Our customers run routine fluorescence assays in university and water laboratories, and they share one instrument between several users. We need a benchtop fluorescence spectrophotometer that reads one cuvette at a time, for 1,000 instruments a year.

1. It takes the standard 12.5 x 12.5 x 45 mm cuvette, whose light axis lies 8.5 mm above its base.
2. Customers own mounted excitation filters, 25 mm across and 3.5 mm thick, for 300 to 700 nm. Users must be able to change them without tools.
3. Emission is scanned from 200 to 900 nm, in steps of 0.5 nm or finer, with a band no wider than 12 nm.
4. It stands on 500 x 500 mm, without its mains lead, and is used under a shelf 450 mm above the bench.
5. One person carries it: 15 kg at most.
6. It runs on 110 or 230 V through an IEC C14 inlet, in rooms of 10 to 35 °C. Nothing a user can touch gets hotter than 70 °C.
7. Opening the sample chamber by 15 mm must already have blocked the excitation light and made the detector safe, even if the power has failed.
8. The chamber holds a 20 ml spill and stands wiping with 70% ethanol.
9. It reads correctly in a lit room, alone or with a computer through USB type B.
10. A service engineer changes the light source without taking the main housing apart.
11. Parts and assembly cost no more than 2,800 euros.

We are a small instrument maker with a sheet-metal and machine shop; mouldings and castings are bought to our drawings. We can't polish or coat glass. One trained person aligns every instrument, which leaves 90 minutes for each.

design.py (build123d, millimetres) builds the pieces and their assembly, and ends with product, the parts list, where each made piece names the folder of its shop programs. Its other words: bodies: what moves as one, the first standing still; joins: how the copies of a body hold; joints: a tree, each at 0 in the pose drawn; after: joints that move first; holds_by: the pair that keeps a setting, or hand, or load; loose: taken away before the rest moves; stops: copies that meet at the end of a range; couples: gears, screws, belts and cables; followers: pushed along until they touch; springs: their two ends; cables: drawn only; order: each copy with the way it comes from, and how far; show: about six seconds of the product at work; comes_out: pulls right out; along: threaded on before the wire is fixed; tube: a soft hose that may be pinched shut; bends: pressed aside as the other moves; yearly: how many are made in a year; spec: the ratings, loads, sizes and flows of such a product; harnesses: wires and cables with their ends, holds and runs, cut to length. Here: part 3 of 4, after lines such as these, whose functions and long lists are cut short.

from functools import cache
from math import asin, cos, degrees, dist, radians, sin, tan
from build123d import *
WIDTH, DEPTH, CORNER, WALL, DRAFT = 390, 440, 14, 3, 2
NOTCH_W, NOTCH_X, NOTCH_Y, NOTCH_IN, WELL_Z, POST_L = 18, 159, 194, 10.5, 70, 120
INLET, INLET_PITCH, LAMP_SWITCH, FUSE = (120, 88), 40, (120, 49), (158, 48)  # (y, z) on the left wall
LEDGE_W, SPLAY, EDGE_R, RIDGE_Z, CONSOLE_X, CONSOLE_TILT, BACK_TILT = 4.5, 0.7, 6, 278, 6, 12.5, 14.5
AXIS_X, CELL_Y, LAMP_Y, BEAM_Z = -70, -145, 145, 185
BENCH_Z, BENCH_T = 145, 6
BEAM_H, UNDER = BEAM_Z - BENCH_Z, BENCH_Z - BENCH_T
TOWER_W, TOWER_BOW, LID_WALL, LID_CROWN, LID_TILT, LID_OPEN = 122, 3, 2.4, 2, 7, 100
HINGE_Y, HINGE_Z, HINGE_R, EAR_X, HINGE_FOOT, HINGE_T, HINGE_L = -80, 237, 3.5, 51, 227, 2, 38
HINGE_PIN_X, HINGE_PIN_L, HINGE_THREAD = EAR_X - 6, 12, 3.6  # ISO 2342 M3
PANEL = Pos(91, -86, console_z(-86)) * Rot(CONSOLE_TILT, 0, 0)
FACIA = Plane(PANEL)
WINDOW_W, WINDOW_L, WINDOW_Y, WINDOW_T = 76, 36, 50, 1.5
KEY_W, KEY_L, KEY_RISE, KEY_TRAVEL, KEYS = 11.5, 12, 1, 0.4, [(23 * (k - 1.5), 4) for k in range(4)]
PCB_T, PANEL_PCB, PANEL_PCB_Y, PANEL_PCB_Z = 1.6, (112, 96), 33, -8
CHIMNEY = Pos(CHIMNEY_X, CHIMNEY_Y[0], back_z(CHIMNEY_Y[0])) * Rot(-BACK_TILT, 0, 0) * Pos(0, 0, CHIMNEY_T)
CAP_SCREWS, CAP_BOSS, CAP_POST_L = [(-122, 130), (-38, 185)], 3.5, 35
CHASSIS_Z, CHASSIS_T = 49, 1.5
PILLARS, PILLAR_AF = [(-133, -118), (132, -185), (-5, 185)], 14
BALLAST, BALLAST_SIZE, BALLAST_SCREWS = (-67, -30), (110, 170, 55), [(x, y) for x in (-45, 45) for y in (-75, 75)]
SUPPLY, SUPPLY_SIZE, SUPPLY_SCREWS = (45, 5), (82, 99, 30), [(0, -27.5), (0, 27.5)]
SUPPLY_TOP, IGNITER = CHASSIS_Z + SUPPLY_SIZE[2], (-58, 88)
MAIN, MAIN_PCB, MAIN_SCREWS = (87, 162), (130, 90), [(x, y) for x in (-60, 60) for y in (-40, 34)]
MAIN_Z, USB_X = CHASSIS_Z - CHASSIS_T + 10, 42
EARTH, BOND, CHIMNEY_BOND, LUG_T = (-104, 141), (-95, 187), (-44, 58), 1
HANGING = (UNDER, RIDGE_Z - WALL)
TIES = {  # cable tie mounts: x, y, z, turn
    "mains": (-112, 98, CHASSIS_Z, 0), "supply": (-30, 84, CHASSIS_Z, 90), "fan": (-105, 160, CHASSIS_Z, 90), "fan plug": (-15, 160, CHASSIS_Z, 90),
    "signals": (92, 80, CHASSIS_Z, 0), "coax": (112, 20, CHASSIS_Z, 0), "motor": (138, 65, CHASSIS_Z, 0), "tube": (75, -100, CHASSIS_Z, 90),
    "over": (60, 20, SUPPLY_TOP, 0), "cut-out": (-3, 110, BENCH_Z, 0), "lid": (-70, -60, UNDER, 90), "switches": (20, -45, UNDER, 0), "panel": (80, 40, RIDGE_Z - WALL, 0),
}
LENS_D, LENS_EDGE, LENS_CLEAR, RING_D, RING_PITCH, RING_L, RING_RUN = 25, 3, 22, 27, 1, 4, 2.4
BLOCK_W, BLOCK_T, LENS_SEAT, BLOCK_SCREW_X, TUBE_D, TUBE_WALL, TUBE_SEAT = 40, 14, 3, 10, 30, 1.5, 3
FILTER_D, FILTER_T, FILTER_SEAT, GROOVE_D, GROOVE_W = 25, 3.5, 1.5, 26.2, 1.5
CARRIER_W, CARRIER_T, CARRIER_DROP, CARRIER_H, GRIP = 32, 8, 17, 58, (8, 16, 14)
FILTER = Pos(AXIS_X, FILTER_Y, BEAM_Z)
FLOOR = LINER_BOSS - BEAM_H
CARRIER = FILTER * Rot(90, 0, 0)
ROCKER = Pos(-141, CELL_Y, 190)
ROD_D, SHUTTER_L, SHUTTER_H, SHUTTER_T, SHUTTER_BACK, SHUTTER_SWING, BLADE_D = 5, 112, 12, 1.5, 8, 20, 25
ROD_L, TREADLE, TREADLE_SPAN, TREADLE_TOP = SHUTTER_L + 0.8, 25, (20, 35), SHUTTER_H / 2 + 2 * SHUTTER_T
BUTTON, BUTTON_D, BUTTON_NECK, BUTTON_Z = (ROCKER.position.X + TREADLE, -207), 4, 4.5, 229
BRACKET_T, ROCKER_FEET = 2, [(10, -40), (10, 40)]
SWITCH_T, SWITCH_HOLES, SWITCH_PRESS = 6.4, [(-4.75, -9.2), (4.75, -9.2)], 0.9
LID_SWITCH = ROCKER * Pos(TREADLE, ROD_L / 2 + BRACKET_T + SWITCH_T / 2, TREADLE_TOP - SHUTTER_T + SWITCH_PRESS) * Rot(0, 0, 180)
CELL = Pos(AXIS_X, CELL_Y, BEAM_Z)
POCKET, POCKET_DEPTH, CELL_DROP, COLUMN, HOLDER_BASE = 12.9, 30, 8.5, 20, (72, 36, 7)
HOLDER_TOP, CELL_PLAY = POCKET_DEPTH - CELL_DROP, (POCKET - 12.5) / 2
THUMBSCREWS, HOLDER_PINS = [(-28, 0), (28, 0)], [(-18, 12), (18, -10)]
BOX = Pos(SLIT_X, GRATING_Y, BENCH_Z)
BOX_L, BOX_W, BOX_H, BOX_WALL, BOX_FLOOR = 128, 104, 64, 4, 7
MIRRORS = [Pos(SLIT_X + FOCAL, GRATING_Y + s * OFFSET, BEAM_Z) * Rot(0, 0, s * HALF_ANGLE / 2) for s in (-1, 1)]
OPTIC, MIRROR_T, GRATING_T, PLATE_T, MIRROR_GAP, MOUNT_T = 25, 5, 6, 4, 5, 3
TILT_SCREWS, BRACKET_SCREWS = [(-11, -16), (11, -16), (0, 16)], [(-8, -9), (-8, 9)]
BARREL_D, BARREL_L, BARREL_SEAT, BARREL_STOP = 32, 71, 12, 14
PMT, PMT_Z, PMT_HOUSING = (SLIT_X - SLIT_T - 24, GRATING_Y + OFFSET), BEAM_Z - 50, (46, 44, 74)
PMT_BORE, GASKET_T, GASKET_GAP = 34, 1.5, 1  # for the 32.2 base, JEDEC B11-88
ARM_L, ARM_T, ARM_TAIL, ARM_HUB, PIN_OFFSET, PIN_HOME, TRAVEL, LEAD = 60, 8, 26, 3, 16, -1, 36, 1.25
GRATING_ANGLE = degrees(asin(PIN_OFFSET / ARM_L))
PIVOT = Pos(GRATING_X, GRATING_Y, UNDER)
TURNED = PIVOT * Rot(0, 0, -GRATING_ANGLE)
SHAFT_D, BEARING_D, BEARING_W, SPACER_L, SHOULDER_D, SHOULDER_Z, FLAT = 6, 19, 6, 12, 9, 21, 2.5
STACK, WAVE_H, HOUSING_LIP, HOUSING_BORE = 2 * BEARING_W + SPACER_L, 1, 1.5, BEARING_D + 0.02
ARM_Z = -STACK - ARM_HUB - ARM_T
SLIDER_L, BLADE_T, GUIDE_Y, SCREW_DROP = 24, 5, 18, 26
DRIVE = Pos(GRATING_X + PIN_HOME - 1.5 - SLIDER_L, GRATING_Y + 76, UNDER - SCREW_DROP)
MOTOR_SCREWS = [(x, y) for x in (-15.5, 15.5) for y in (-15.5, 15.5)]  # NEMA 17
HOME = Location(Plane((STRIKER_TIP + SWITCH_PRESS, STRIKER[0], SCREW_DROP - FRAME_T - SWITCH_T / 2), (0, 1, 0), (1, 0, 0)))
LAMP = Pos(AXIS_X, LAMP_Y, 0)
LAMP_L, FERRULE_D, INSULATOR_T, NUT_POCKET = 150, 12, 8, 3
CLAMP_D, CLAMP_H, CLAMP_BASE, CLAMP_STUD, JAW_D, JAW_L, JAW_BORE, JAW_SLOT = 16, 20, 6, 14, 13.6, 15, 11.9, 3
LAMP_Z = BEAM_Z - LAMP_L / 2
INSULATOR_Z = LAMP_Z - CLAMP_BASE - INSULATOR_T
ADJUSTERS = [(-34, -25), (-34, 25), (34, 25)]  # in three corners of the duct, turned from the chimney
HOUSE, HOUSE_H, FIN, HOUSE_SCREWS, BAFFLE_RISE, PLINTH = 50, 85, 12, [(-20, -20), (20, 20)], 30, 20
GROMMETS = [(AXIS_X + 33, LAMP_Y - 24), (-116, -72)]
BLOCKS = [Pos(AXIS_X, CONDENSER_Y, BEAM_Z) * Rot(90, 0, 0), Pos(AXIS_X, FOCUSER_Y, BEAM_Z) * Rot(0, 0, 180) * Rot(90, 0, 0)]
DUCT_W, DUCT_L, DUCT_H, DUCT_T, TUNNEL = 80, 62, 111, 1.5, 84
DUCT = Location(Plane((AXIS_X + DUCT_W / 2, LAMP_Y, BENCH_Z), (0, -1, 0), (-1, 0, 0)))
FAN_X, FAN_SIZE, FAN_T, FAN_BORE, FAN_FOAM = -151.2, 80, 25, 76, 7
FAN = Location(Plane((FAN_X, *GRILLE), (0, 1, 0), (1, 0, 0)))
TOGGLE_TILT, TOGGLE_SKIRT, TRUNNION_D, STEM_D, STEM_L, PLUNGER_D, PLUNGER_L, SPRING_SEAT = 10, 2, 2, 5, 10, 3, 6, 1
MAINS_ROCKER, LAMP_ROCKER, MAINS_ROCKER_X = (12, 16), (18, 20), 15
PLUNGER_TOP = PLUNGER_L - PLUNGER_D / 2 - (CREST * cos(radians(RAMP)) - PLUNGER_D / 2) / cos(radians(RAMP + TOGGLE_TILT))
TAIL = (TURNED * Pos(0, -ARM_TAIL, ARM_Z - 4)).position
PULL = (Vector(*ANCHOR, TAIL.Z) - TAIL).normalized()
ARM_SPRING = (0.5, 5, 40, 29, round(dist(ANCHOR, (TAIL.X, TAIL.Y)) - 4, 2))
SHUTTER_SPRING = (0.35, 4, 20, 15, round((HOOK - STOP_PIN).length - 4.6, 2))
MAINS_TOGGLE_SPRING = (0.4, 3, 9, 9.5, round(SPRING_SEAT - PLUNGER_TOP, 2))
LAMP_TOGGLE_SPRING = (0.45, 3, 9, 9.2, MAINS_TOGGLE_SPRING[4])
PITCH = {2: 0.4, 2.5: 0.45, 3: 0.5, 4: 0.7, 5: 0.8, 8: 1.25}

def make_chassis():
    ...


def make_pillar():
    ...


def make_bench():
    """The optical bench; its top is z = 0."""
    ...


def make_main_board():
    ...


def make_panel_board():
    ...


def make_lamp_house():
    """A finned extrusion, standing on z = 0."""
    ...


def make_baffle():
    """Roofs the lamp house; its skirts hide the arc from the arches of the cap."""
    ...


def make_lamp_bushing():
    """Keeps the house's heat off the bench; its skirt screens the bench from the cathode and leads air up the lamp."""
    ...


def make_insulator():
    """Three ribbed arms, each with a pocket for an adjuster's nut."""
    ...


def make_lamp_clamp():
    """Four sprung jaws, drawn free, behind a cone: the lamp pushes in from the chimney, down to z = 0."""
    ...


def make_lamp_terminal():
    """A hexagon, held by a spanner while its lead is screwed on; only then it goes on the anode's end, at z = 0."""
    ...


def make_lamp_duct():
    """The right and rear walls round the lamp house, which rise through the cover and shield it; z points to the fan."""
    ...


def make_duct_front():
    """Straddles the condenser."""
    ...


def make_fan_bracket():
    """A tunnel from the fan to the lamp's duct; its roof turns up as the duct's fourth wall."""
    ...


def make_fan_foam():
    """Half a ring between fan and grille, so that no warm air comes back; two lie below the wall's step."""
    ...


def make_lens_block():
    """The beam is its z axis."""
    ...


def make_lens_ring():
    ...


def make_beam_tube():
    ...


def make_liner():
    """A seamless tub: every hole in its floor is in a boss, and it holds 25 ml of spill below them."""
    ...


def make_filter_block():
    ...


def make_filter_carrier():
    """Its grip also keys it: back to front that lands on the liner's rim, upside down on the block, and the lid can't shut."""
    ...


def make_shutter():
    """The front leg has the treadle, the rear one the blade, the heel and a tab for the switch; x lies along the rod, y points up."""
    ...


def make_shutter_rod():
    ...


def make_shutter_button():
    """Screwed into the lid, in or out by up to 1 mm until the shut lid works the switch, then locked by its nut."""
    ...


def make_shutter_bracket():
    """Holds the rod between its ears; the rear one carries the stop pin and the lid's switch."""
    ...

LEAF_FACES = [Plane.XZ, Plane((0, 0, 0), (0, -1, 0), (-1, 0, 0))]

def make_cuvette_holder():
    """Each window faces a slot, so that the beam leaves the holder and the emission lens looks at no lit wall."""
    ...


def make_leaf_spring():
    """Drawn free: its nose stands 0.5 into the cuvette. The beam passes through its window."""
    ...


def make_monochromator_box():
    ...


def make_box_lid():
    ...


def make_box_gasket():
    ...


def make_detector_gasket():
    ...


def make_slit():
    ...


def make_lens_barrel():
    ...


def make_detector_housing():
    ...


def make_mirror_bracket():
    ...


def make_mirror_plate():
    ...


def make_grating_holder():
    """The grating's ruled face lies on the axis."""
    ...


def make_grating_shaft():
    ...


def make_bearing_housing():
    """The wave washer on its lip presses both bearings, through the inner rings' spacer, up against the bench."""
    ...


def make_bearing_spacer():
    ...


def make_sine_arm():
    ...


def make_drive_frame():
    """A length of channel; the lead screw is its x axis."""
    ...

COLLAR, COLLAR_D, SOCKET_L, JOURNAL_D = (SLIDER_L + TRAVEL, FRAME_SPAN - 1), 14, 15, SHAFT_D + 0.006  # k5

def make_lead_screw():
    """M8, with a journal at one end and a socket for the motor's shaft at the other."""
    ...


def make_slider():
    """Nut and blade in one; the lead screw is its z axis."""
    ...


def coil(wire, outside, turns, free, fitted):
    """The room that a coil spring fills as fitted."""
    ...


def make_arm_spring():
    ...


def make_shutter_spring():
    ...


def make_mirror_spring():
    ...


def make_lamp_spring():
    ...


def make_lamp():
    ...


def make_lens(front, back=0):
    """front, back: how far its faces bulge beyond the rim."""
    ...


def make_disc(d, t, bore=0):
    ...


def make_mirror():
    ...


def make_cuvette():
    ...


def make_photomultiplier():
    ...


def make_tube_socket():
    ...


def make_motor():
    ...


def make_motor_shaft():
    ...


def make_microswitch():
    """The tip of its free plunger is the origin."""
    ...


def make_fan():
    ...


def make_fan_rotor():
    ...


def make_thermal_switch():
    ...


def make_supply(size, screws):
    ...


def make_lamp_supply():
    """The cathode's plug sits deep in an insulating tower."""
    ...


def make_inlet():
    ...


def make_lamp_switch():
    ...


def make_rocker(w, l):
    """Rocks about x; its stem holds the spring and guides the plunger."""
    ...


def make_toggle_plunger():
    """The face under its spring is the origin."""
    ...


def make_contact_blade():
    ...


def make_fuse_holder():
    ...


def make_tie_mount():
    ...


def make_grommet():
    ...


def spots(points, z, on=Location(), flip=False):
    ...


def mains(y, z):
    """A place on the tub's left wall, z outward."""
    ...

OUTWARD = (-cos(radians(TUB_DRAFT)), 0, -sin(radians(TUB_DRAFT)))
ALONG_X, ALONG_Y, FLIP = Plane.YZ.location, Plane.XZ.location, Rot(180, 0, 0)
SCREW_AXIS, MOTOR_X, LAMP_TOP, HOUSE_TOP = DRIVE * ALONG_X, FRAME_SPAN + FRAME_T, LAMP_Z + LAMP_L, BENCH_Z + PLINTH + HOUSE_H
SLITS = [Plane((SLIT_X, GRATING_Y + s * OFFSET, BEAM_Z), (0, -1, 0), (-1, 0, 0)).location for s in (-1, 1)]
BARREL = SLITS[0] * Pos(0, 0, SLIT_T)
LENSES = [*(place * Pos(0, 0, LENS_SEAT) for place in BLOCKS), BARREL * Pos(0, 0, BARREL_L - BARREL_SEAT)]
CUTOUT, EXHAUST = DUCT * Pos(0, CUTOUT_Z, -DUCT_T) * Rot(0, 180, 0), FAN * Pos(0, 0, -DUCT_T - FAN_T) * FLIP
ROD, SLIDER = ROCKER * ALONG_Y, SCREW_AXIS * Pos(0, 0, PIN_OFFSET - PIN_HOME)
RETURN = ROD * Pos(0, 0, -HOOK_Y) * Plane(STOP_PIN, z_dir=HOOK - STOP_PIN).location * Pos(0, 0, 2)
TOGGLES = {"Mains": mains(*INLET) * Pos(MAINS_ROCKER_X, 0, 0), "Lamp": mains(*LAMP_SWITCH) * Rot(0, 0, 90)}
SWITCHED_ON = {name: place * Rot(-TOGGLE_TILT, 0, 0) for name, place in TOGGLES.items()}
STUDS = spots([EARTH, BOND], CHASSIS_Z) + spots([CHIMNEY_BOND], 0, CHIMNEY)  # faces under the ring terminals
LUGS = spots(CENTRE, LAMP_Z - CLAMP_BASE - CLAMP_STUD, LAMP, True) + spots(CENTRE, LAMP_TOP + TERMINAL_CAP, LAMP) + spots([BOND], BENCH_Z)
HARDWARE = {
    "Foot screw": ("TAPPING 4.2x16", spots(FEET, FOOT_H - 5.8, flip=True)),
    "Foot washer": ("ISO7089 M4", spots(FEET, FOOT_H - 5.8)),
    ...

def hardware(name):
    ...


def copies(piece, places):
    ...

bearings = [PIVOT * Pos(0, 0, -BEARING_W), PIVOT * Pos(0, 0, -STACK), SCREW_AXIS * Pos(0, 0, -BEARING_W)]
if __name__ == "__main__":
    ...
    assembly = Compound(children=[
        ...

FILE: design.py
        PANEL * Pos(0, WINDOW_Y, PANEL_PCB_Z + 2.25) * Box(84, 44, 4.5),  # Display-1
        PANEL * Pos(0, 0, PANEL_PCB_Z - PCB_T) * make_panel_board(),  # Panel board-1
        mains(*INLET) * make_inlet(),  # Mains inlet-1
        SWITCHED_ON["Mains"] * make_rocker(*MAINS_ROCKER),  # Mains rocker-1
        SWITCHED_ON["Mains"] * Pos(0, 0, PLUNGER_TOP) * make_toggle_plunger(),  # Mains toggle plunger-1
        SWITCHED_ON["Mains"] * Pos(0, 0, PLUNGER_TOP) * coil(*MAINS_TOGGLE_SPRING),  # Mains toggle spring-1
        TOGGLES["Mains"] * make_contact_blade(),  # Mains contact blade-1
        mains(*LAMP_SWITCH) * make_lamp_switch(),  # Lamp switch-1
        SWITCHED_ON["Lamp"] * make_rocker(*LAMP_ROCKER),  # Lamp rocker-1
        SWITCHED_ON["Lamp"] * Pos(0, 0, PLUNGER_TOP) * make_toggle_plunger(),  # Lamp toggle plunger-1
        SWITCHED_ON["Lamp"] * Pos(0, 0, PLUNGER_TOP) * coil(*LAMP_TOGGLE_SPRING),  # Lamp toggle spring-1
        TOGGLES["Lamp"] * make_contact_blade(),  # Lamp contact blade-1
        mains(*FUSE) * make_fuse_holder(),  # Fuse holder-1
        Pos(0, 0, CHASSIS_Z) * make_chassis(),  # Chassis-1
        *copies(make_pillar(), spots(PILLARS, CHASSIS_Z)),  # Pillar
        Pos(*BALLAST, CHASSIS_Z) * make_lamp_supply(),  # Lamp supply-1
        Pos(*SUPPLY, CHASSIS_Z) * make_supply(SUPPLY_SIZE, SUPPLY_SCREWS),  # Power supply-1
        Pos(*MAIN, MAIN_Z) * make_main_board(),  # Main board-1
        *copies(make_tie_mount(), [Pos(x, y, z) * Rot(180 * (z in HANGING), 0, turn) for x, y, z, turn in TIES.values()]),  # Tie mount
        Pos(0, 0, BENCH_Z) * make_bench(),  # Bench-1
        *copies(make_grommet(), spots(GROMMETS, BENCH_Z)),  # Grommet
        LAMP * Pos(0, 0, BENCH_Z) * make_lamp_bushing(),  # Lamp bushing-1
        LAMP * Pos(0, 0, BENCH_Z + PLINTH) * make_lamp_house(),  # Lamp house-1
        LAMP * Pos(0, 0, HOUSE_TOP + BAFFLE_RISE) * FLIP * make_baffle(),  # Baffle-1
        DUCT * make_lamp_duct(),  # Lamp duct-1
        LAMP * Pos(0, -DUCT_L / 2 - DUCT_T, BENCH_Z) * ALONG_Y * make_duct_front(),  # Duct front-1
        *copies(make_lamp_spring(), spots(ADJUSTERS, INSULATOR_Z + INSULATOR_T, LAMP)),  # Lamp spring
        LAMP * Pos(0, 0, INSULATOR_Z) * make_insulator(),  # Insulator-1
        LAMP * Pos(0, 0, LAMP_Z) * make_lamp_clamp(),  # Lamp clamp-1
        LAMP * Pos(0, 0, BEAM_Z) * make_lamp(),  # Xenon lamp-1
        LAMP * Pos(0, 0, LAMP_TOP) * Rot(0, 0, 90) * make_lamp_terminal(),  # Lamp terminal-1
        CUTOUT * make_thermal_switch(),  # Thermal switch-1
        FAN * make_fan_bracket(),  # Fan bracket-1
        EXHAUST * make_fan(),  # Fan-1
        EXHAUST * make_fan_rotor(),  # Fan rotor-1
        *copies(make_fan_foam(), [EXHAUST * Rot(0, 0, 180), EXHAUST, EXHAUST * Pos(0, 0, FAN_FOAM)]),  # Fan foam
        *copies(make_lens_block(), BLOCKS),  # Lens block
        LENSES[0] * make_lens(4.3),  # Condenser lens-1
        LENSES[1] * make_lens(2.1),  # Focusing lens-1
        LENSES[2] * make_lens(2.3, 2.3),  # Emission lens-1
        *copies(make_lens_ring(), [place * Pos(0, 0, LENS_EDGE) for place in LENSES]),  # Lens ring
        BLOCKS[1] * Pos(0, 0, BLOCK_T - TUBE_SEAT) * make_beam_tube(),  # Beam tube-1
        CELL * Pos(0, 0, -BEAM_H) * make_liner(),  # Liner-1
        FILTER * make_filter_block(),  # Filter block-1
        CARRIER * make_filter_carrier(),  # Filter carrier-1
        CARRIER * Pos(0, 0, FILTER_SEAT) * make_disc(FILTER_D, FILTER_T),  # Filter-1
        ROCKER * Pos(-SHUTTER_BACK, 0, 0) * ALONG_X * make_shutter(),  # Shutter-1
        ROD * Pos(0, 0, -ROD_L / 2) * make_shutter_rod(),  # Shutter rod-1
        Pos(*BUTTON, BUTTON_Z) * FLIP * make_shutter_button(),  # Shutter button-1
        RETURN * make_shutter_spring(),  # Shutter spring-1
        Pos(ROCKER.position.X, CELL_Y, BENCH_Z + BRACKET_T) * make_shutter_bracket(),  # Shutter bracket-1
        *copies(make_microswitch(), [LID_SWITCH, DRIVE * HOME]),  # Microswitch
        *copies(Box(4, 3, 4), [LID_SWITCH * Pos(0, 0, -2 - SWITCH_PRESS), DRIVE * HOME * Pos(0, 0, -2)]),  # Switch plunger
        CELL * make_cuvette_holder(),  # Cuvette holder-1
        *copies(make_leaf_spring(), [CELL * face.location for face in LEAF_FACES]),  # Leaf spring
        CELL * Pos(CELL_PLAY, CELL_PLAY, -CELL_DROP) * make_cuvette(),  # Cuvette-1
        BOX * make_monochromator_box(),  # Monochromator box-1
        BOX * Pos(0, 0, BOX_H + GASKET_GAP) * make_box_lid(),  # Box lid-1
        BOX * Pos(BOX_L / 2, 0, BOX_H + GASKET_GAP - GASKET_T) * make_box_gasket(),  # Box gasket-1
        BOX * Pos(BOX_L, 0, BOX_H + 1) * Rot(0, DRAFT, 0) * Pos(0.05, 0, -27) * Box(0.1, 84, 50),  # Light tape-1
        *copies(make_slit(), SLITS),  # Slit
        BARREL * make_lens_barrel(),  # Lens barrel-1
        Pos(*PMT, BENCH_Z) * make_detector_housing(),  # Detector housing-1
        Pos(*PMT, BENCH_Z + GASKET_GAP - GASKET_T) * make_detector_gasket(),  # Detector gasket-1
        Pos(*PMT, PMT_Z) * make_photomultiplier(),
        Pos(*PMT, PMT_Z) * make_tube_socket(),  # Tube socket-1
        *copies(make_mirror_bracket(), [place * Pos(0, 0, BOX_FLOOR + MOUNT_T - BEAM_H) for place in MIRRORS]),  # Mirror bracket
        *copies(make_mirror_plate(), [place * Pos(MIRROR_T, 0, 0) * ALONG_X for place in MIRRORS]),  # Mirror plate
        *copies(make_mirror_spring(), [at for place in MIRRORS for at in spots(TILT_SCREWS, MIRROR_T + PLATE_T, place * ALONG_X)]),  # Mirror spring
        *copies(make_mirror(), MIRRORS),  # Mirror
        TURNED * Pos(-GRATING_T / 2, 0, BEAM_Z - UNDER) * Box(GRATING_T, OPTIC, OPTIC),  # Grating-1
        TURNED * Pos(0, 0, SHOULDER_Z) * make_grating_holder(),  # Grating holder-1
        TURNED * make_grating_shaft(),  # Grating shaft-1
        PIVOT * make_bearing_housing(),  # Bearing housing-1
        PIVOT * Pos(0, 0, BEARING_W - STACK) * make_bearing_spacer(),  # Bearing spacer-1
        PIVOT * Pos(0, 0, -STACK - WAVE_H) * make_disc(18.7, WAVE_H, 15.5),  # Wave washer-1
        *copies(make_disc(BEARING_D, BEARING_W, 10.3), bearings),  # Outer ring
        *copies(make_disc(10.2, BEARING_W, SHAFT_D), bearings),  # Inner ring
        TURNED * Pos(0, 0, ARM_Z) * make_sine_arm(),  # Sine arm-1
        Plane(TAIL + PULL * 2, z_dir=PULL).location * make_arm_spring(),  # Arm spring-1
        DRIVE * make_drive_frame(),  # Drive frame-1
        SCREW_AXIS * make_lead_screw(),  # Lead screw-1
        SLIDER * make_slider(),  # Slider-1
        SCREW_AXIS * Pos(0, 0, MOTOR_X) * make_motor(),  # Stepper motor-1
        SCREW_AXIS * Pos(0, 0, MOTOR_X) * make_motor_shaft(),  # Motor shaft-1
        *hardware("Foot screw"),  # Foot screw
        *hardware("Foot washer"),  # Foot washer
        *hardware("Inlet screw"),  # Inlet screw
        *hardware("Inlet nut"),  # Inlet nut
        *hardware("Fuse nut"),  # Fuse nut
        *hardware("Chassis insert"),  # Chassis insert
        *hardware("Chassis screw"),  # Chassis screw
        *hardware("Standoff"),  # Standoff
        *hardware("Earth stud"),  # Earth stud
        *hardware("Lock washer"),  # Lock washer
        *hardware("Earth nut"),  # Earth nut
        *hardware("Pillar screw"),  # Pillar screw
        *hardware("Supply screw"),  # Supply screw
        *hardware("Board screw"),  # Board screw
        *hardware("Bench screw"),  # Bench screw
        *hardware("Liner screw"),  # Liner screw
        *hardware("Holder pin"),  # Holder pin
        *hardware("Thumbscrew"),  # Thumbscrew
        *hardware("Leaf screw"),  # Leaf screw
        *hardware("Filter ring"),  # Filter ring
        *hardware("Filter block screw"),  # Filter block screw
        *hardware("Button nut"),  # Button nut
        *hardware("Button insert"),  # Button insert
        *hardware("Stop pin"),  # Stop pin
        *hardware("Rod screw"),  # Rod screw
        *hardware("Shutter bracket screw"),  # Shutter bracket screw
        *hardware("Lid switch screw"),  # Lid switch screw
        *hardware("Switch screw"),  # Switch screw
        *hardware("Lens block screw"),  # Lens block screw
        *hardware("Barrel ring"),  # Barrel ring
        *hardware("Slit screw"),  # Slit screw
        *hardware("Box screw"),  # Box screw
        *hardware("Box lid screw"),  # Box lid screw
        *hardware("Tilt screw"),  # Tilt screw
        *hardware("Mirror bracket screw"),  # Mirror bracket screw
        *hardware("Socket screw"),  # Socket screw
        *hardware("Pivot screw"),  # Pivot screw
        *hardware("Striker"),  # Striker
        *hardware("Striker nut"),  # Striker nut
        *hardware("Follower pin"),  # Follower pin
        *hardware("Tail pin"),  # Tail pin
        *hardware("Anchor pin"),  # Anchor pin
        *hardware("Set screw"),  # Set screw
        *hardware("Guide rod"),  # Guide rod
        *hardware("Motor screw"),  # Motor screw
        *hardware("Frame screw"),  # Frame screw
        *hardware("Adjusting screw"),  # Adjusting screw
        *hardware("Lock nut"),  # Lock nut
        *hardware("Clamp nut"),  # Clamp nut
        *hardware("Duct screw"),  # Duct screw
        *hardware("Lug screw"),  # Lug screw
        *hardware("House screw"),  # House screw
        *hardware("Baffle spacer"),  # Baffle spacer
        *hardware("Baffle screw"),  # Baffle screw
        *hardware("Thermal switch screw"),  # Thermal switch screw
        *hardware("Fan screw"),  # Fan screw
        *hardware("Fan bracket screw"),  # Fan bracket screw
        *hardware("Hinge pin"),  # Hinge pin
        *hardware("Hinge screw"),  # Hinge screw
        *hardware("Magnet"),  # Magnet
        *hardware("Panel insert"),  # Panel insert
        *hardware("Panel screw"),  # Panel screw
        *hardware("Hood screw"),  # Hood screw
        *hardware("Post insert"),  # Post insert
        *hardware("Cover post"),  # Cover post
        *hardware("Cover screw"),  # Cover screw
        *hardware("Cap insert"),  # Cap insert
        *hardware("Cap post"),  # Cap post
        *hardware("Cap screw"),  # Cap screw
    ])


def each(name, *numbers):
    """Names of copies: the given ones, or all of a standard part."""
    return [f"{name}-{k}" for k in numbers or range(1, len(HARDWARE[name][1]) + 1)]


def put(what, way=None, travel=60):
    names = what if isinstance(what, list) else each(what) if what in HARDWARE else [what]
    return {"put": names, "from": list(way), "travel": travel} if way else {"put": names}


def group(name, *steps):
    return {"group": name, "steps": list(steps)}


def at(place, *point):
    return [round(v, 3) for v in (place * Pos(*point)).position]


def thread(male, d, start, end, pitch=None):
    return {"male": male, "d": d, "pitch": pitch or PITCH[d], "from": list(start), "to": list(end)}


def made(material, finish, *names, **more):
    return {name: {"folder": name.lower().replace(" ", "_"), "material": material, "finish": finish, **more} for name in names}


def bought(what, finish, grams, **more):
    return {"bought": what, "finish": finish, "grams": grams, **more}

def spacer(name, d, length, grams):
    return bought(HARDWARE[name][0], "zinc steel", grams, material="steel", threads=[thread(True, d, (0, 0, 0), (0, 0, 0.5 - 2 * d)), thread(False, d, (0, 0, length), (0, 0, length - 3 * d))])


def snap_action(name, unit):
    """The pieces that come inside a bought rocker switch."""
    return {f"{name} toggle plunger": bought(unit, "white plastic", 0.05, material="acetal (POM)"),
            f"{name} toggle spring": bought(unit, "steel", 0.1, material="spring steel"),
            f"{name} contact blade": bought(unit, "brass", 0.2, material="brass C260")}


def toggle(name, *pieces):
    """Copies in a rocker switch."""
    return [f"{name} {piece}-1" for piece in pieces or ("rocker", "toggle spring", "toggle plunger", "contact blade")]


def mounts(*levels):
    return [f"Tie mount-{k}" for k, mount in enumerate(TIES.values(), 1) if mount[2] in levels]


def tie(name, bundle, **more):
    x, y, z, turn = TIES[name]
    return {"tie": f"Tie mount-{list(TIES).index(name) + 1}", "at": [x, y, z + (4.6 + bundle / 2) * (-1 if z in HANGING else 1)], "along": RIGHT if turn else REAR, **more}


def end(on, by, point, out, **more):
    return {"on": on, "by": by, "at": list(point), "out": list(out), **more}


def socket(ref, **more):
    return {"board": "Main board-1", "ref": ref, **more}


def terminals(on, x, z, by="ferrule", **more):
    """Terminals in the rear face of a supply; those that are made up under the bench are plugs."""
    (_, y), (_, length, _) = (BALLAST, BALLAST_SIZE) if on == "Lamp supply-1" else (SUPPLY, SUPPLY_SIZE)
    return end(on, by, (x, y + length / 2, z), REAR, row=RIGHT, pitch=7.5, **more)


ABOVE, BELOW, LEFT, RIGHT, FRONT, REAR = (0, 0, 1), (0, 0, -1), (-1, 0, 0), (1, 0, 0), (0, -1, 0), (0, 1, 0)
OUT, IN, INWARD, ON_FLAT, ROOF = FACIA.z_dir, -FACIA.z_dir, -Vector(OUTWARD), Plane(TURNED).x_dir, Plane(CHIMNEY).z_dir
FOUR, UNDONE, SLIDE = (1, 2, 3, 4), 6 * 360, (PIN_HOME - PIN_OFFSET, PIN_HOME + TRAVEL - PIN_OFFSET)
LID_GRIP, LEAVES = [AXIS_X, 1 - DEPTH / 2, 224], [[name, "Cuvette-1"] for name in each("Leaf spring", 1, 2)]
WHITE, BLACK = "#ecebe8 paint", "black anodised aluminium"
INLET_NAME = f"IEC C14 inlet module with rocker switch and fuse 5 x 20 T5A, 250 V, 5 N; with compression spring 1.6 N/mm, free length {MAINS_TOGGLE_SPRING[3]} mm"
SWITCH_NAME = f"snap-in rocker switch 30 x 25, 250 V 16 A, 6 N; with compression spring 2.7 N/mm, free length {LAMP_TOGGLE_SPRING[3]} mm"
SWITCH_OFF, CLICKS = 2 * TOGGLE_TILT, {name: toggle(name, "toggle plunger", "contact blade") for name in TOGGLES}
FAN_NAME, MOTOR_NAME = "axial fan 80 x 80 x 25, 12 V 2 W, 60 m3/h", "stepper motor NEMA 17, 34 long, 1.7 A, 1.2 ohm, 1.5 mH, 0.2 N m"
MICRO_NAME, TACT_NAME = "subminiature microswitch 20 x 10 x 6.4, pin plunger, 0.25 N", "tactile key switch 12 x 12 x 10, 2.5 N"

product = {
    "name": "Benchtop fluorescence spectrophotometer",
    "yearly": 1000,
    "pieces": {
        **made("ABS V0", WHITE, "Tub", "Cover", "Hood"),
        **made("ABS V0", WHITE, "Lid", inside="black paint"),
        **made("rubber EPDM", "#0f62b8 rubber", "Band"),
        **made("PBT-GF30 V0", "#5f6b76 plastic", "Chimney cap"),
        **made("PBT-GF30 V0", "black plastic", "Liner"),
        **made("PET", "#93b1de plastic", "Overlay", flexible=True),
        **made("PET", "clear", "Window"),
        **made("foam", "black foam", "Lid seal", "Box gasket", "Detector gasket", "Fan foam"),
        **made("rubber EPDM", "black rubber", "Foot", "Plug"),
        **made("steel DC01", WHITE, "Chimney"),
        **made("steel DC01", "black paint", "Mirror bracket"),
        **made("galvanised steel DX51D", "zinc steel", "Chassis", "Shutter bracket"),
        **made("stainless steel 304", "stainless steel", "Hinge bracket", "Slit"),
        **made("stainless spring steel 301", "blackened steel", "Leaf spring", flexible=True),
        **made("stainless steel 304", "stainless steel", "Arm spring", "Shutter spring", "Mirror spring", "Lamp spring"),
        **made("aluminium 5052-H32", BLACK, "Baffle", "Lamp duct", "Duct front", "Fan bracket", "Shutter", "Box lid"),
        **made("aluminium 6063-T6", BLACK, "Lamp house", "Beam tube"),
        **made("aluminium 6061-T6", BLACK, "Bench", "Filter block", "Filter carrier", "Cuvette holder", "Detector housing", "Mirror plate", "Grating holder", "Sine arm"),
        **made("aluminium 6061-T6", "aluminium", "Pillar", "Drive frame", "Bearing housing", "Bearing spacer"),
        **made("aluminium 6061-T6", BLACK, "Lens block", threads=[thread(False, RING_D, (0, 0, BLOCK_T - TUBE_SEAT), (0, 0, LENS_SEAT + RING_RUN), RING_PITCH)]),
        **made("aluminium 6061-T6", BLACK, "Lens barrel", threads=[thread(False, RING_D, (0, 0, BARREL_L), (0, 0, BARREL_L - BARREL_SEAT + RING_RUN), RING_PITCH)]),
        **made("aluminium 6061-T6", BLACK, "Lens ring", threads=[thread(True, RING_D, (0, 0, 0), (0, 0, RING_L), RING_PITCH)]),
        **made("aluminium A356", "black paint", "Monochromator box"),
        **made("stainless steel 303", "stainless steel", "Grating shaft"),
        **made("stainless steel 303", "stainless steel", "Shutter rod", threads=[thread(False, 3, (0, 0, ROD_L), (0, 0, ROD_L - 7)), thread(False, 3, (0, 0, 0), (0, 0, 7))]),
        **made("stainless steel 303", "stainless steel", "Lead screw", threads=[thread(True, 8, (0, 0, 0), (0, 0, COLLAR[0]))]),
        **made("brass C360", "brass", "Slider", threads=[thread(False, 8, (0, 0, 0), (0, 0, SLIDER_L))]),
        **made("stainless steel 303", "stainless steel", "Shutter button", threads=[thread(True, 3, (0, 0, BUTTON_NECK - 1), (0, 0, -6))]),
        **made("brass C360", "nickel", "Lamp terminal"),
        **made("beryllium copper", "nickel", "Lamp clamp", threads=[thread(True, 8, (0, 0, -CLAMP_BASE - CLAMP_STUD), (0, 0, -CLAMP_BASE - 4))]),
        **made("ceramic steatite", "white ceramic", "Insulator", "Lamp bushing"),
        **made("FR4", "green", "Main board", "Panel board"),
        **{name: {"bought": code} for name, (code, places) in HARDWARE.items()},
        "Thumbscrew": bought(HARDWARE["Thumbscrew"][0], "blackened steel", 8, material="stainless steel", threads=[thread(True, 4, (0, 0, 0), (0, 0, -16))]),
        "Cover post": spacer("Cover post", 4, POST_L, 39),
        "Cap post": spacer("Cap post", 4, CAP_POST_L, 11),
        "Baffle spacer": spacer("Baffle spacer", 3, BAFFLE_RISE, 5),
        "Hinge pin": bought(HARDWARE["Hinge pin"][0], "stainless steel", 0.6, material="stainless steel", threads=[thread(True, 3, (0, 0, 0), (0, 0, HINGE_THREAD), -PITCH[3])]),
        **{name: bought(HARDWARE[name][0], "steel", 1.5, material="steel") for name in ("Tail pin", "Stop pin")},
        "Anchor pin": bought(HARDWARE["Anchor pin"][0], "steel", 4.5, material="steel"),
        "Lock washer": bought(HARDWARE["Lock washer"][0], "zinc steel", 0.2, material="spring steel"),
        "Wave washer": bought("wave spring washer for 19 mm bearings, 18.7 x 15.5, 2 high, 15 N at 1", "steel", 0.2, material="spring steel"),
        "Outer ring": {"bought": "BEARING 626"},
        "Inner ring": {"bought": "BEARING 626"},
        "Key switch": bought(TACT_NAME, "black plastic", 1),
        "Key stem": bought(TACT_NAME, "yellow plastic", 0.2),
        "Display": bought("LCD module 84 x 44, I2C, 5 V 0.2 W, with backlight", "#6c7079 plastic", 30),
        "Mains inlet": bought(INLET_NAME, "black plastic", 30),
        "Mains rocker": bought(INLET_NAME, "black plastic", 1),
        **snap_action("Mains", INLET_NAME),
        "Lamp switch": bought(SWITCH_NAME, "black plastic", 12),
        "Lamp rocker": bought(SWITCH_NAME, "black plastic", 2),
        **snap_action("Lamp", SWITCH_NAME),
        "Fuse holder": bought("panel fuse holder with fuse 5 x 20 T2A, 250 V", "black plastic", 8, threads=[thread(True, 12, (0, 0, 0), (0, 0, -12), 1)]),
        "Lamp supply": bought("enclosed xenon arc power supply with igniter and 12 V enable input, 100 to 240 V in, 20 V 7.5 A out", "aluminium", 1900, threads=[thread(False, 3, (*p, 0), (*p, 6)) for p in BALLAST_SCREWS]),
        "Power supply": bought("enclosed power supply, 100 to 240 V in, 12 V 3 A out", "aluminium", 230, threads=[thread(False, 3, (*p, 0), (*p, 6)) for p in SUPPLY_SCREWS]),
        "Tie mount": bought("self-adhesive cable tie mount 19 x 19", "white plastic", 1, material="PA6"),
        "Light tape": bought("matt black self-adhesive light-proof tape, 50 wide", "black plastic", 0.6, material="PET"),
        "Grommet": bought("grommet 3.5 x 8 for a 6 mm plate", "black rubber", 0.6, material="rubber"),
        "Xenon lamp": bought("ozone-free xenon short-arc lamp 20 V 150 W, 20 x 150", "clear", 45, material="quartz glass"),
        "Thermal switch": bought("bimetal thermal cut-out 70 C, normally closed, manual reset", "white ceramic", 6),
        "Fan": bought(FAN_NAME, "black plastic", 55, material="PBT-GF30"),
        "Fan rotor": bought(FAN_NAME, "black plastic", 30),
        "Condenser lens": bought("plano-convex fused silica lens 25, f 35", "clear", 5, material="quartz glass"),
        "Focusing lens": bought("plano-convex fused silica lens 25, f 65", "clear", 4, material="quartz glass"),
        "Emission lens": bought("biconvex fused silica lens 25, f 30", "clear", 5, material="quartz glass"),
        "Filter": bought("mounted interference filter 25 x 3.5, 365 nm, band 10 nm", "#3b2a6b glass", 4, material="glass"),
        "Mirror": bought("aluminised concave mirror 25 x 25, f 100", "chrome", 8, material="glass"),
        "Grating": bought("plane replica grating 25 x 25 x 6, 1200 lines a mm", "chrome", 9, material="glass"),
        "Cuvette": bought("fluorescence cuvette 12.5 x 12.5 x 45, 10 mm path", "clear", 6, material="quartz glass", prop=True),
        "Photomultiplier": bought("side-window photomultiplier tube 28 mm, 185 to 900 nm", "clear", 45, material="glass"),
        "Tube socket": bought("photomultiplier socket with divider and high-voltage supply, 12 V 0.6 W", "black plastic", 60),
        "Stepper motor": bought(MOTOR_NAME, "blackened steel", 220, threads=[thread(False, 3, (*p, 0), (*p, 4.5)) for p in MOTOR_SCREWS]),
        "Motor shaft": bought(MOTOR_NAME, "steel", 6),
        "Microswitch": bought(MICRO_NAME, "black plastic", 2),
        "Switch plunger": bought(MICRO_NAME, "red plastic", 0.1),
    },
    "bodies": {
        "frame": ["Tub-1"],  # with the mirror plates and the lamp's insulator, which their screws set and then hold
        "lid": ["Lid-1", "Lid seal-1", "Magnet-2", "Shutter button-1", "Button insert-1", "Button nut-1", *each("Hinge pin")],
        "shutter": ["Shutter-1"],
        "lid switch": ["Switch plunger-1"],
        "home switch": ["Switch plunger-2"],
        "cuvette": ["Cuvette-1"],
        "thumbscrew": ["Thumbscrew-1"],
        "carrier": ["Filter carrier-1", "Filter-1", "Filter ring-1"],
        "lead screw": ["Lead screw-1", "Motor shaft-1", "Set screw-3", "Inner ring-3"],
        "slider": ["Slider-1", "Striker-1", "Striker nut-1"],
        "grating": ["Grating-1", "Grating holder-1", "Grating shaft-1", "Sine arm-1", "Follower pin-1", "Tail pin-1", "Bearing spacer-1", *each("Set screw", 1, 2), *each("Inner ring", 1, 2)],
        "rotor": ["Fan rotor-1"],
        "mains rocker": ["Mains rocker-1"],
        "lamp rocker": ["Lamp rocker-1"],
        **{f"{name.lower()} plunger": toggle(name, "toggle plunger") for name in TOGGLES},
        **{f"key {k}": [f"Key stem-{k}"] for k in FOUR},
    },
    "joins": [  # set, rod, tilt and motor screws also go in with thread locker
        *[[name, "Chassis-1", "press"] for name in each("Standoff") + each("Earth stud", 1, 2)],
        ["Earth stud-3", "Chimney-1", "press"],
        *[[name, "Bench-1", "press"] for name in each("Holder pin") + each("Anchor pin")],
        *[[name, "Cover-1", "press"] for name in each("Post insert") + each("Cap insert") + each("Panel insert")],  # knurled and melted in
        *[[name, "Tub-1", "press"] for name in each("Chassis insert")],  # knurled and melted in
        *[[name, "Cover-1", "glue"] for name in ("Overlay-1", "Window-1", "Magnet-1")],
        *[[name, "Lid-1", "glue"] for name in ("Lid seal-1", "Magnet-2")],
        ["Button insert-1", "Lid-1", "press"],  # knurled and melted in
        *[[name, "Sine arm-1", "press"] for name in ("Follower pin-1", "Tail pin-1")],
        ["Stop pin-1", "Shutter bracket-1", "press"],
        ["Guide rod-1", "Drive frame-1", "press"],
        ["Outer ring-1", "Bearing housing-1", "glue"],  # retaining compound; the lower ring floats on its spring
        ["Outer ring-3", "Drive frame-1", "glue"],  # retaining compound, cured in line with the motor
        *[[name, "Panel board-1", "solder"] for name in ("Display-1", *each("Key switch", *FOUR))],
        ["Display-1", "Panel board-1", "glue"],  # double-sided tape
        ["Overlay-1", "Window-1", "glue"],
        *[[f"Mirror-{k}", f"Mirror plate-{k}", "glue"] for k in (1, 2)],
        ["Inner ring-3", "Lead screw-1", "press"],
        *[[name, "Insulator-1", "glue"] for name in each("Lock nut")],  # cemented into their pockets
        ["Xenon lamp-1", "Lamp clamp-1", "press"],  # 0.1 tight in the sprung jaws: about 10 N by hand
        *[[name, "Chassis-1", "glue"] for name in mounts(CHASSIS_Z)],
        *[[name, "Bench-1", "glue"] for name in mounts(BENCH_Z, UNDER)],
        [*mounts(SUPPLY_TOP), "Power supply-1", "glue"],
        [*mounts(RIDGE_Z - WALL), "Cover-1", "glue"],
        *[[name, "Bench-1", "snap"] for name in each("Grommet", 1, 2)],
        ["Grating-1", "Grating holder-1", "glue"],
        ["Photomultiplier-1", "Tube socket-1", "press"],  # eleven pins in sprung contacts
        ["Filter ring-1", "Filter carrier-1", "snap"],
        ["Barrel ring-1", "Lens barrel-1", "press"],  # stretched on and rolled up to the liner
        ["Light tape-1", "Monochromator box-1", "glue"],
        ["Box gasket-1", "Box lid-1", "glue"],
        ["Detector gasket-1", "Detector housing-1", "glue"],
        *[[f"Fan foam-{k}", on, "glue"] for k, on in enumerate(("Fan-1", "Fan-1", "Fan foam-2"), 1)],
        ["Lamp switch-1", "Tub-1", "snap"],
        *[[name, "Cover-1", "snap"] for name in each("Plug", 1, 2, 3, 7)],
        *[[name, "Liner-1", "snap"] for name in each("Plug", 4, 5, 6)],
    ],
    "joints": [
        {"name": "lid", "type": "hinge", "on": "frame", "moves": "lid", "at": [AXIS_X, HINGE_Y, HINGE_Z], "axis": LEFT, "range": [0, LID_OPEN], "holds_by": "hand"},  # free between its ends: magnets keep it shut, its weight open
        {"name": "shutter", "type": "hinge", "on": "frame", "moves": "shutter", "at": at(ROCKER, 0, 0, 0), "axis": FRONT, "range": [0, SHUTTER_SWING]},
        {"name": "lid switch", "type": "slide", "on": "frame", "moves": "lid switch", "at": at(LID_SWITCH, 0, 0, -3), "axis": ABOVE, "range": [0, SWITCH_PRESS]},
        {"name": "cuvette", "type": "slide", "on": "frame", "moves": "cuvette", "at": at(CELL, 0, 0, 0), "axis": ABOVE, "range": [0, 200], "loose": True, "after": {"lid": LID_OPEN}},
        {"name": "carrier", "type": "slide", "on": "frame", "moves": "carrier", "at": at(CARRIER, 0, 0, CARRIER_T / 2), "axis": ABOVE, "range": [0, 220], "loose": True, "after": {"lid": LID_OPEN}},
        {"name": "thumbscrew", "type": "screw", "on": "frame", "moves": "thumbscrew", "at": at(CELL, *THUMBSCREWS[0], FLOOR), "axis": ABOVE, "pitch": PITCH[4], "range": [0, UNDONE], "comes_out": True, "after": {"lid": LID_OPEN}},  # the other undoes alike, and the holder then lifts off its pins
        {"name": "scan", "type": "hinge", "on": "frame", "moves": "lead screw", "at": at(DRIVE, 0, 0, 0), "axis": LEFT, "range": [360 * s / LEAD for s in SLIDE]},
        {"name": "slider", "type": "slide", "on": "frame", "moves": "slider", "at": at(DRIVE, 30, GUIDE_Y, 0), "axis": RIGHT, "range": SLIDE},
        {"name": "grating", "type": "hinge", "on": "frame", "moves": "grating", "at": at(PIVOT, 0, 0, 0), "axis": BELOW, "range": [degrees(asin((PIN_OFFSET + s) / ARM_L)) - GRATING_ANGLE for s in SLIDE]},
        {"name": "home switch", "type": "slide", "on": "frame", "moves": "home switch", "at": at(DRIVE * HOME, 0, 0, -3), "axis": RIGHT, "range": [-SWITCH_PRESS, 0]},
        {"name": "fan", "type": "hinge", "on": "frame", "moves": "rotor", "at": at(FAN, 0, 0, -12), "axis": RIGHT},
        {"name": "mains switch", "type": "hinge", "on": "frame", "moves": "mains rocker", "at": at(TOGGLES["Mains"], 0, 0, 0), "axis": FRONT, "range": [0, SWITCH_OFF], "holds_by": CLICKS["Mains"]},
        {"name": "lamp switch", "type": "hinge", "on": "frame", "moves": "lamp rocker", "at": at(mains(*LAMP_SWITCH), 0, 0, 0), "axis": Plane(mains(*LAMP_SWITCH)).y_dir, "range": [0, SWITCH_OFF], "holds_by": CLICKS["Lamp"]},
        *[{"name": f"{name.lower()} plunger", "type": "slide", "on": f"{name.lower()} rocker", "moves": f"{name.lower()} plunger", "at": at(place, 0, 0, PLUNGER_TOP - 2), "axis": Plane(place).z_dir, "range": [0, 1]} for name, place in SWITCHED_ON.items()],
        *[{"name": f"key {k}", "type": "slide", "on": "frame", "moves": f"key {k}", "at": at(PANEL, *key, -5), "axis": IN, "range": [0, KEY_TRAVEL]} for k, key in enumerate(KEYS, 1)],
    ],
    "stops": [
        {"joint": "lid", "at": 0, "between": ["Lid-1", "Cover-1"]},
        {"joint": "lid", "at": LID_OPEN, "between": ["Lid-1", "Cover-1"]},
        {"joint": "shutter", "at": SHUTTER_SWING, "between": ["Shutter-1", "Stop pin-1"]},
        {"joint": "cuvette", "at": 0, "between": ["Cuvette-1", "Cuvette holder-1"]},
        {"joint": "carrier", "at": 0, "between": ["Filter carrier-1", "Filter block-1"]},
        {"joint": "thumbscrew", "at": 0, "between": ["Thumbscrew-1", "Cuvette holder-1"]},
        {"joint": "slider", "at": SLIDE[0], "between": ["Slider-1", "Drive frame-1"]},
        {"joint": "slider", "at": SLIDE[1], "between": ["Slider-1", "Lead screw-1"]},
        *[{"joint": "mains switch", "at": angle, "between": ["Mains rocker-1", "Mains inlet-1"]} for angle in (0, SWITCH_OFF)],
        *[{"joint": "lamp switch", "at": angle, "between": ["Lamp rocker-1", "Lamp switch-1"]} for angle in (0, SWITCH_OFF)],
    ],
    "couples": [{"follows": "slider", "drive": "scan", "ratio": LEAD / 360, "between": ["Slider-1", "Lead screw-1"]}],
    "followers": [
        {"joint": "shutter", "between": ["Shutter-1", "Shutter button-1"], "toward": 1},
        {"joint": "lid switch", "between": ["Switch plunger-1", "Shutter-1"], "toward": 1},
        {"joint": "grating", "between": ["Follower pin-1", "Slider-1"], "toward": -1},
        {"joint": "home switch", "between": ["Switch plunger-2", "Striker-1"], "toward": 1},
        *[{"joint": f"{name.lower()} plunger", "between": pair, "toward": -1} for name, pair in CLICKS.items()],
    ],
    "bends": LEAVES,
    "springs": [
        {"copy": "Shutter spring-1", "from": ["frame", at(RETURN, 0, 0, 0)], "to": ["shutter", at(RETURN, 0, 0, SHUTTER_SPRING[4])]},
        {"copy": "Arm spring-1", "from": ["grating", TAIL + PULL * 2], "to": ["frame", TAIL + PULL * (2 + ARM_SPRING[4])]},
        *[{"copy": f"{name} toggle spring-1", "from": [f"{name.lower()} plunger", at(place, 0, 0, PLUNGER_TOP)], "to": [f"{name.lower()} rocker", at(place, 0, 0, SPRING_SEAT)]} for name, place in SWITCHED_ON.items()],
    ],
    "harnesses": [
        {"name": "Mains", "after": "Chassis screw-1",
         "ends": {"inlet": end("Mains inlet-1", "spade 4.8", at(mains(*INLET), 0, 0, -26), INWARD, row=REAR, pitch=14),
                  "switch": end("Lamp switch-1", "spade 4.8", at(mains(*LAMP_SWITCH), 0, 5, -24), INWARD, row=REAR, pitch=12),
                  "fuse": end("Fuse holder-1", "solder", at(mains(*FUSE), 0, 0, -33), INWARD, row=REAR, pitch=6),
                  "earth": end("Earth stud-1", "ring M4", (*EARTH, CHASSIS_Z), LEFT, row=ABOVE),
                  "lamp": terminals("Lamp supply-1", -108, 60), "supply": terminals("Power supply-1", 20, 60)},
         "holds": {"y": {"at": [-122, 120, 64], "along": [0.7, -0.7, -0.2]}, "t1": tie("mains", 6.5), "t2": tie("supply", 5)},
         "runs": [["inlet", 46, "y", 28, "t1"], ["switch", 38, "y"], ["fuse", 65, "y"], ["inlet", 72, "earth"], ["t1", 40, "lamp"], ["t1", 95, [-85, 80, 58], "t2", 65, "supply"]],
         "wires": [["L", "inlet.1", "switch.2", "0.75 mm2 brown", 2], ["L", "switch.2", "fuse.1", "0.75 mm2 brown", 0.3], ["L lamp", "switch.1", "lamp.1", "0.75 mm2 brown", 1.8],
                   ["L fused", "fuse.2", "supply.1", "0.75 mm2 brown", 0.3], ["N", "inlet.2", "lamp.2", "0.75 mm2 blue", 2], ["N", "inlet.2", "supply.2", "0.75 mm2 blue", 0.3],
                   ["PE", "inlet.3", "earth.1", "0.75 mm2 green-yellow"], ["PE", "inlet.3", "lamp.3", "0.75 mm2 green-yellow"], ["PE", "lamp.3", "supply.3", "0.75 mm2 green-yellow"]]},
        {"name": "Earth bond", "after": "Chassis screw-1",
         "ends": {"chassis": end("Earth stud-2", "ring M4", (*BOND, CHASSIS_Z), (0.8, 0.6, 0), row=ABOVE), "bench": end("Lug screw-3", "ring M4", (*BOND, BENCH_Z), (0.8, 0.6, 0), row=ABOVE, after="@bench"),
                  "chimney": end("Earth stud-3", "ring M4", STUDS[2].position, Plane(CHIMNEY).y_dir, row=ROOF, after="@chimney")},
         "runs": [["chassis", 120, [-70, 204, 100], "bench"], ["bench", 160, [-72, 188, 175], [-102, 184, 222], [-106, 184, 246], "chimney"]],
         "wires": [["PE", "chassis.1", "bench.1", "0.75 mm2 green-yellow"], ["PE", "bench.1", "chimney.1", "0.75 mm2 silicone green-yellow"]]},
        {"name": "12 V", "after": "Chassis screw-1",
         "ends": {"supply": terminals("Power supply-1", 55, 66), "board": socket("J1")},
         "runs": [["supply", 90, [55, 108, 92], "board"]],
         "wires": [["VIN", "supply.1", "board.1", "AWG20 red", 1.2], ["GND", "supply.2", "board.2", "AWG20 black", 1.2]]},
        {"name": "Lamp cathode", "after": "Lug screw-1",
         "ends": {"lamp": end("Lug screw-1", "ring M4", LUGS[0].position, FRONT, row=BELOW),
                  "supply": end("Lamp supply-1", "bullet", (IGNITER[0], BALLAST[1] + BALLAST_SIZE[1] / 2 + 3, IGNITER[1]), REAR, after="@bench")},
         "runs": [["lamp", 66, "supply"]],
         "cables": [{"kind": "1x1.5 silicone ignition cable 30 kV", "d": 4.2, "from": "lamp", "to": "supply", "cores": [["LAMP-", "1", "1", "black", 7.5]]}]},
        {"name": "Lamp anode", "after": "Lug screw-2",
         "ends": {"lamp": end("Lug screw-2", "ring M4", LUGS[1].position, (0.8, -0.6, 0), row=ABOVE), "supply": terminals("Lamp supply-1", -22, 95, "bullet", after="@bench", fitted_in_place=True)},
         "holds": {"g": {"by": "Grommet-1", "at": [*GROMMETS[0], BENCH_Z - BENCH_T / 2], "along": BELOW, "after": "@anode cap"}},
         "runs": [["lamp", 160, [*GROMMETS[0], 255], [*GROMMETS[0], 200], "g", 90, [-32, 112, 105], "supply"]],
         "wires": [["LAMP+", "lamp.1", "supply.1", "1.5 mm2 silicone red", 7.5]]},
        {"name": "Cut-out", "after": "@bench",  # the lamp burns only while the fan's 12 V is there and the duct is cool
         "ends": {"switch": end("Thermal switch-1", "flag", at(CUTOUT, 0, 0, 14), RIGHT, row=REAR, pitch=10), "supply": terminals("Lamp supply-1", -22, 75, "JST XH 2"), "board": socket("J9")},
         "holds": {"t": tie("cut-out", 3), "y": {"at": [16, 84, 118], "along": BELOW}},
         "runs": [["switch", 100, [5, 142, 185], "t", 70, [8, 86, 153], "y", 80, [0, 80, 82], "supply"], ["y", 90, [26, 125, 98], "board"]],
         "wires": [["+12V", "board.1", "switch.1", "AWG22 silicone red", 0.02], ["ENABLE", "switch.2", "supply.1", "AWG22 silicone white", 0.02], ["GND", "supply.2", "board.2", "AWG22 silicone black", 0.02]]},
        {"name": "Fan", "after": "@bench",
         "ends": {"fan": end("Fan-1", "lead", at(FAN, 20, -FAN_SIZE / 2, -10), BELOW), "board": socket("J2")},
         "holds": {"t1": tie("fan", 2.4), "t2": tie("fan plug", 2.4)},
         "runs": [["fan", 120, [-145, 165, 80], "t1", 92, "t2", 70, [18, 162, 82], "board"]],
         "wires": [["+12V", "fan.1", "board.1", "AWG24 red", 0.17], ["GND", "fan.2", "board.2", "AWG24 black", 0.17]]},
        {"name": "Signals", "after": "Shutter bracket screw-1",
         "ends": {"lid": end("Microswitch-1", "solder", at(LID_SWITCH, -4, 0, -15), BELOW, row=LEFT, pitch=8), "home": end("Microswitch-2", "solder", at(DRIVE * HOME, -4, -1, -14), BELOW, row=REAR, pitch=8),
                  "tube": end("Tube socket-1", "lead", (PMT[0] - 6, PMT[1], PMT_Z - 38), BELOW), "board": socket("J7", after="@bench")},
         "holds": {"t0": tie("lid", 2.2), "t1": tie("switches", 3.2), "t2": tie("over", 3.2, after="@bench"), "t3": tie("signals", 3.2, after="@bench")},
         "runs": [["lid", 110, [*GROMMETS[1], 152], [*GROMMETS[1], 132], [-98, -62, 126], "t0", 110, [0, -66, 130], "t1"], ["home", 80, [49, -82, 122], [32, -82, 125], "t1"], ["tube", 95, [19, -90, 85], [19, -72, 115], "t1"],
                  ["t1", 100, "t2", 95, "t3", 70, [92, 114, 83], "board"]],
         "wires": [["+12V", "board.1", "lid.1", "AWG26 red", 0.05], ["PMT", "board.2", "lid.2", "AWG26 orange", 0.05], ["PMT", "board.3", "tube.1", "AWG26 orange", 0.05], ["GND", "board.4", "tube.2", "AWG26 black", 0.05],
                   ["GAIN", "board.5", "tube.3", "AWG26 white"], ["HOME", "board.6", "home.2", "AWG26 yellow"], ["GND", "board.7", "home.1", "AWG26 black"]]},
        {"name": "Photocurrent", "after": "Socket screw-1",
         "ends": {"tube": end("Tube socket-1", "lead", (PMT[0] + 6, PMT[1], PMT_Z - 38), BELOW), "board": socket("J8", after="@bench")},
         "holds": {"t1": tie("tube", 2.8, after="@bench"), "t2": tie("coax", 2.8, after="@bench")},
         "runs": [["tube", 70, "t1", 145, [108, -55, 57], "t2", 150, [113, 70, 72], [113, 108, 106], "board"]],
         "cables": [{"kind": "coax", "d": 2.8, "from": "tube", "to": "board"}]},
        {"name": "Motor", "after": "@bench",
         "ends": {"motor": end("Stepper motor-1", "lead", at(SCREW_AXIS, 21, 0, MOTOR_X + 28), REAR), "board": socket("J6")},
         "holds": {"t": tie("motor", 3.4)},
         "runs": [["motor", 120, "t", 85, [134, 112, 85], "board"]],
         "wires": [[f"M{k}", f"motor.{k}", f"board.{k}", f"AWG24 {colour}", 1] for k, colour in enumerate(("black", "green", "red", "blue"), 1)]},
        {"name": "Panel", "after": "Panel screw-1",
         "ends": {"panel": {"board": "Panel board-1", "ref": "J1"}, "board": socket("J4", after="@cover")},
         "holds": {"t": tie("panel", 3.2)},
         "runs": [{"via": ["panel", 122, [88, -35, 232], "t", 480, [80, 66, 256], [125, 110, 215], [140, 75, 165], [90, 45, 140], [50, 90, 140], [65, 135, 125], "board"], "cover": "grey sleeve"}],  # the loop lets the cover lift clear
         "wires": [[net, f"panel.{k}", f"board.{k}", f"AWG26 {colour}", 0.05] for k, (net, colour) in enumerate(zip(("+5V", "GND", "SDA", "SCL", "KEYS"), ("red", "black", "green", "yellow", "white")), 1)]},
    ],
    "spec": {
        "size": [None, 442, None], "grams": 11500, "volts": 230, "watts": 200,
        "mates": [["Cuvette holder-1", "cuvette holder"], ["Cuvette-1", "cuvette"]],
        "wetted": ["Cuvette-1"], "meets": ["water", "ethanol"], "range_c": [10, 35],
        "work": [{"drive": "scan", "by": "motor", "out": "slider", "travel": TRAVEL, "newtons": 3, "rated": 118}],  # what the motor holds at the chopper's 1 A
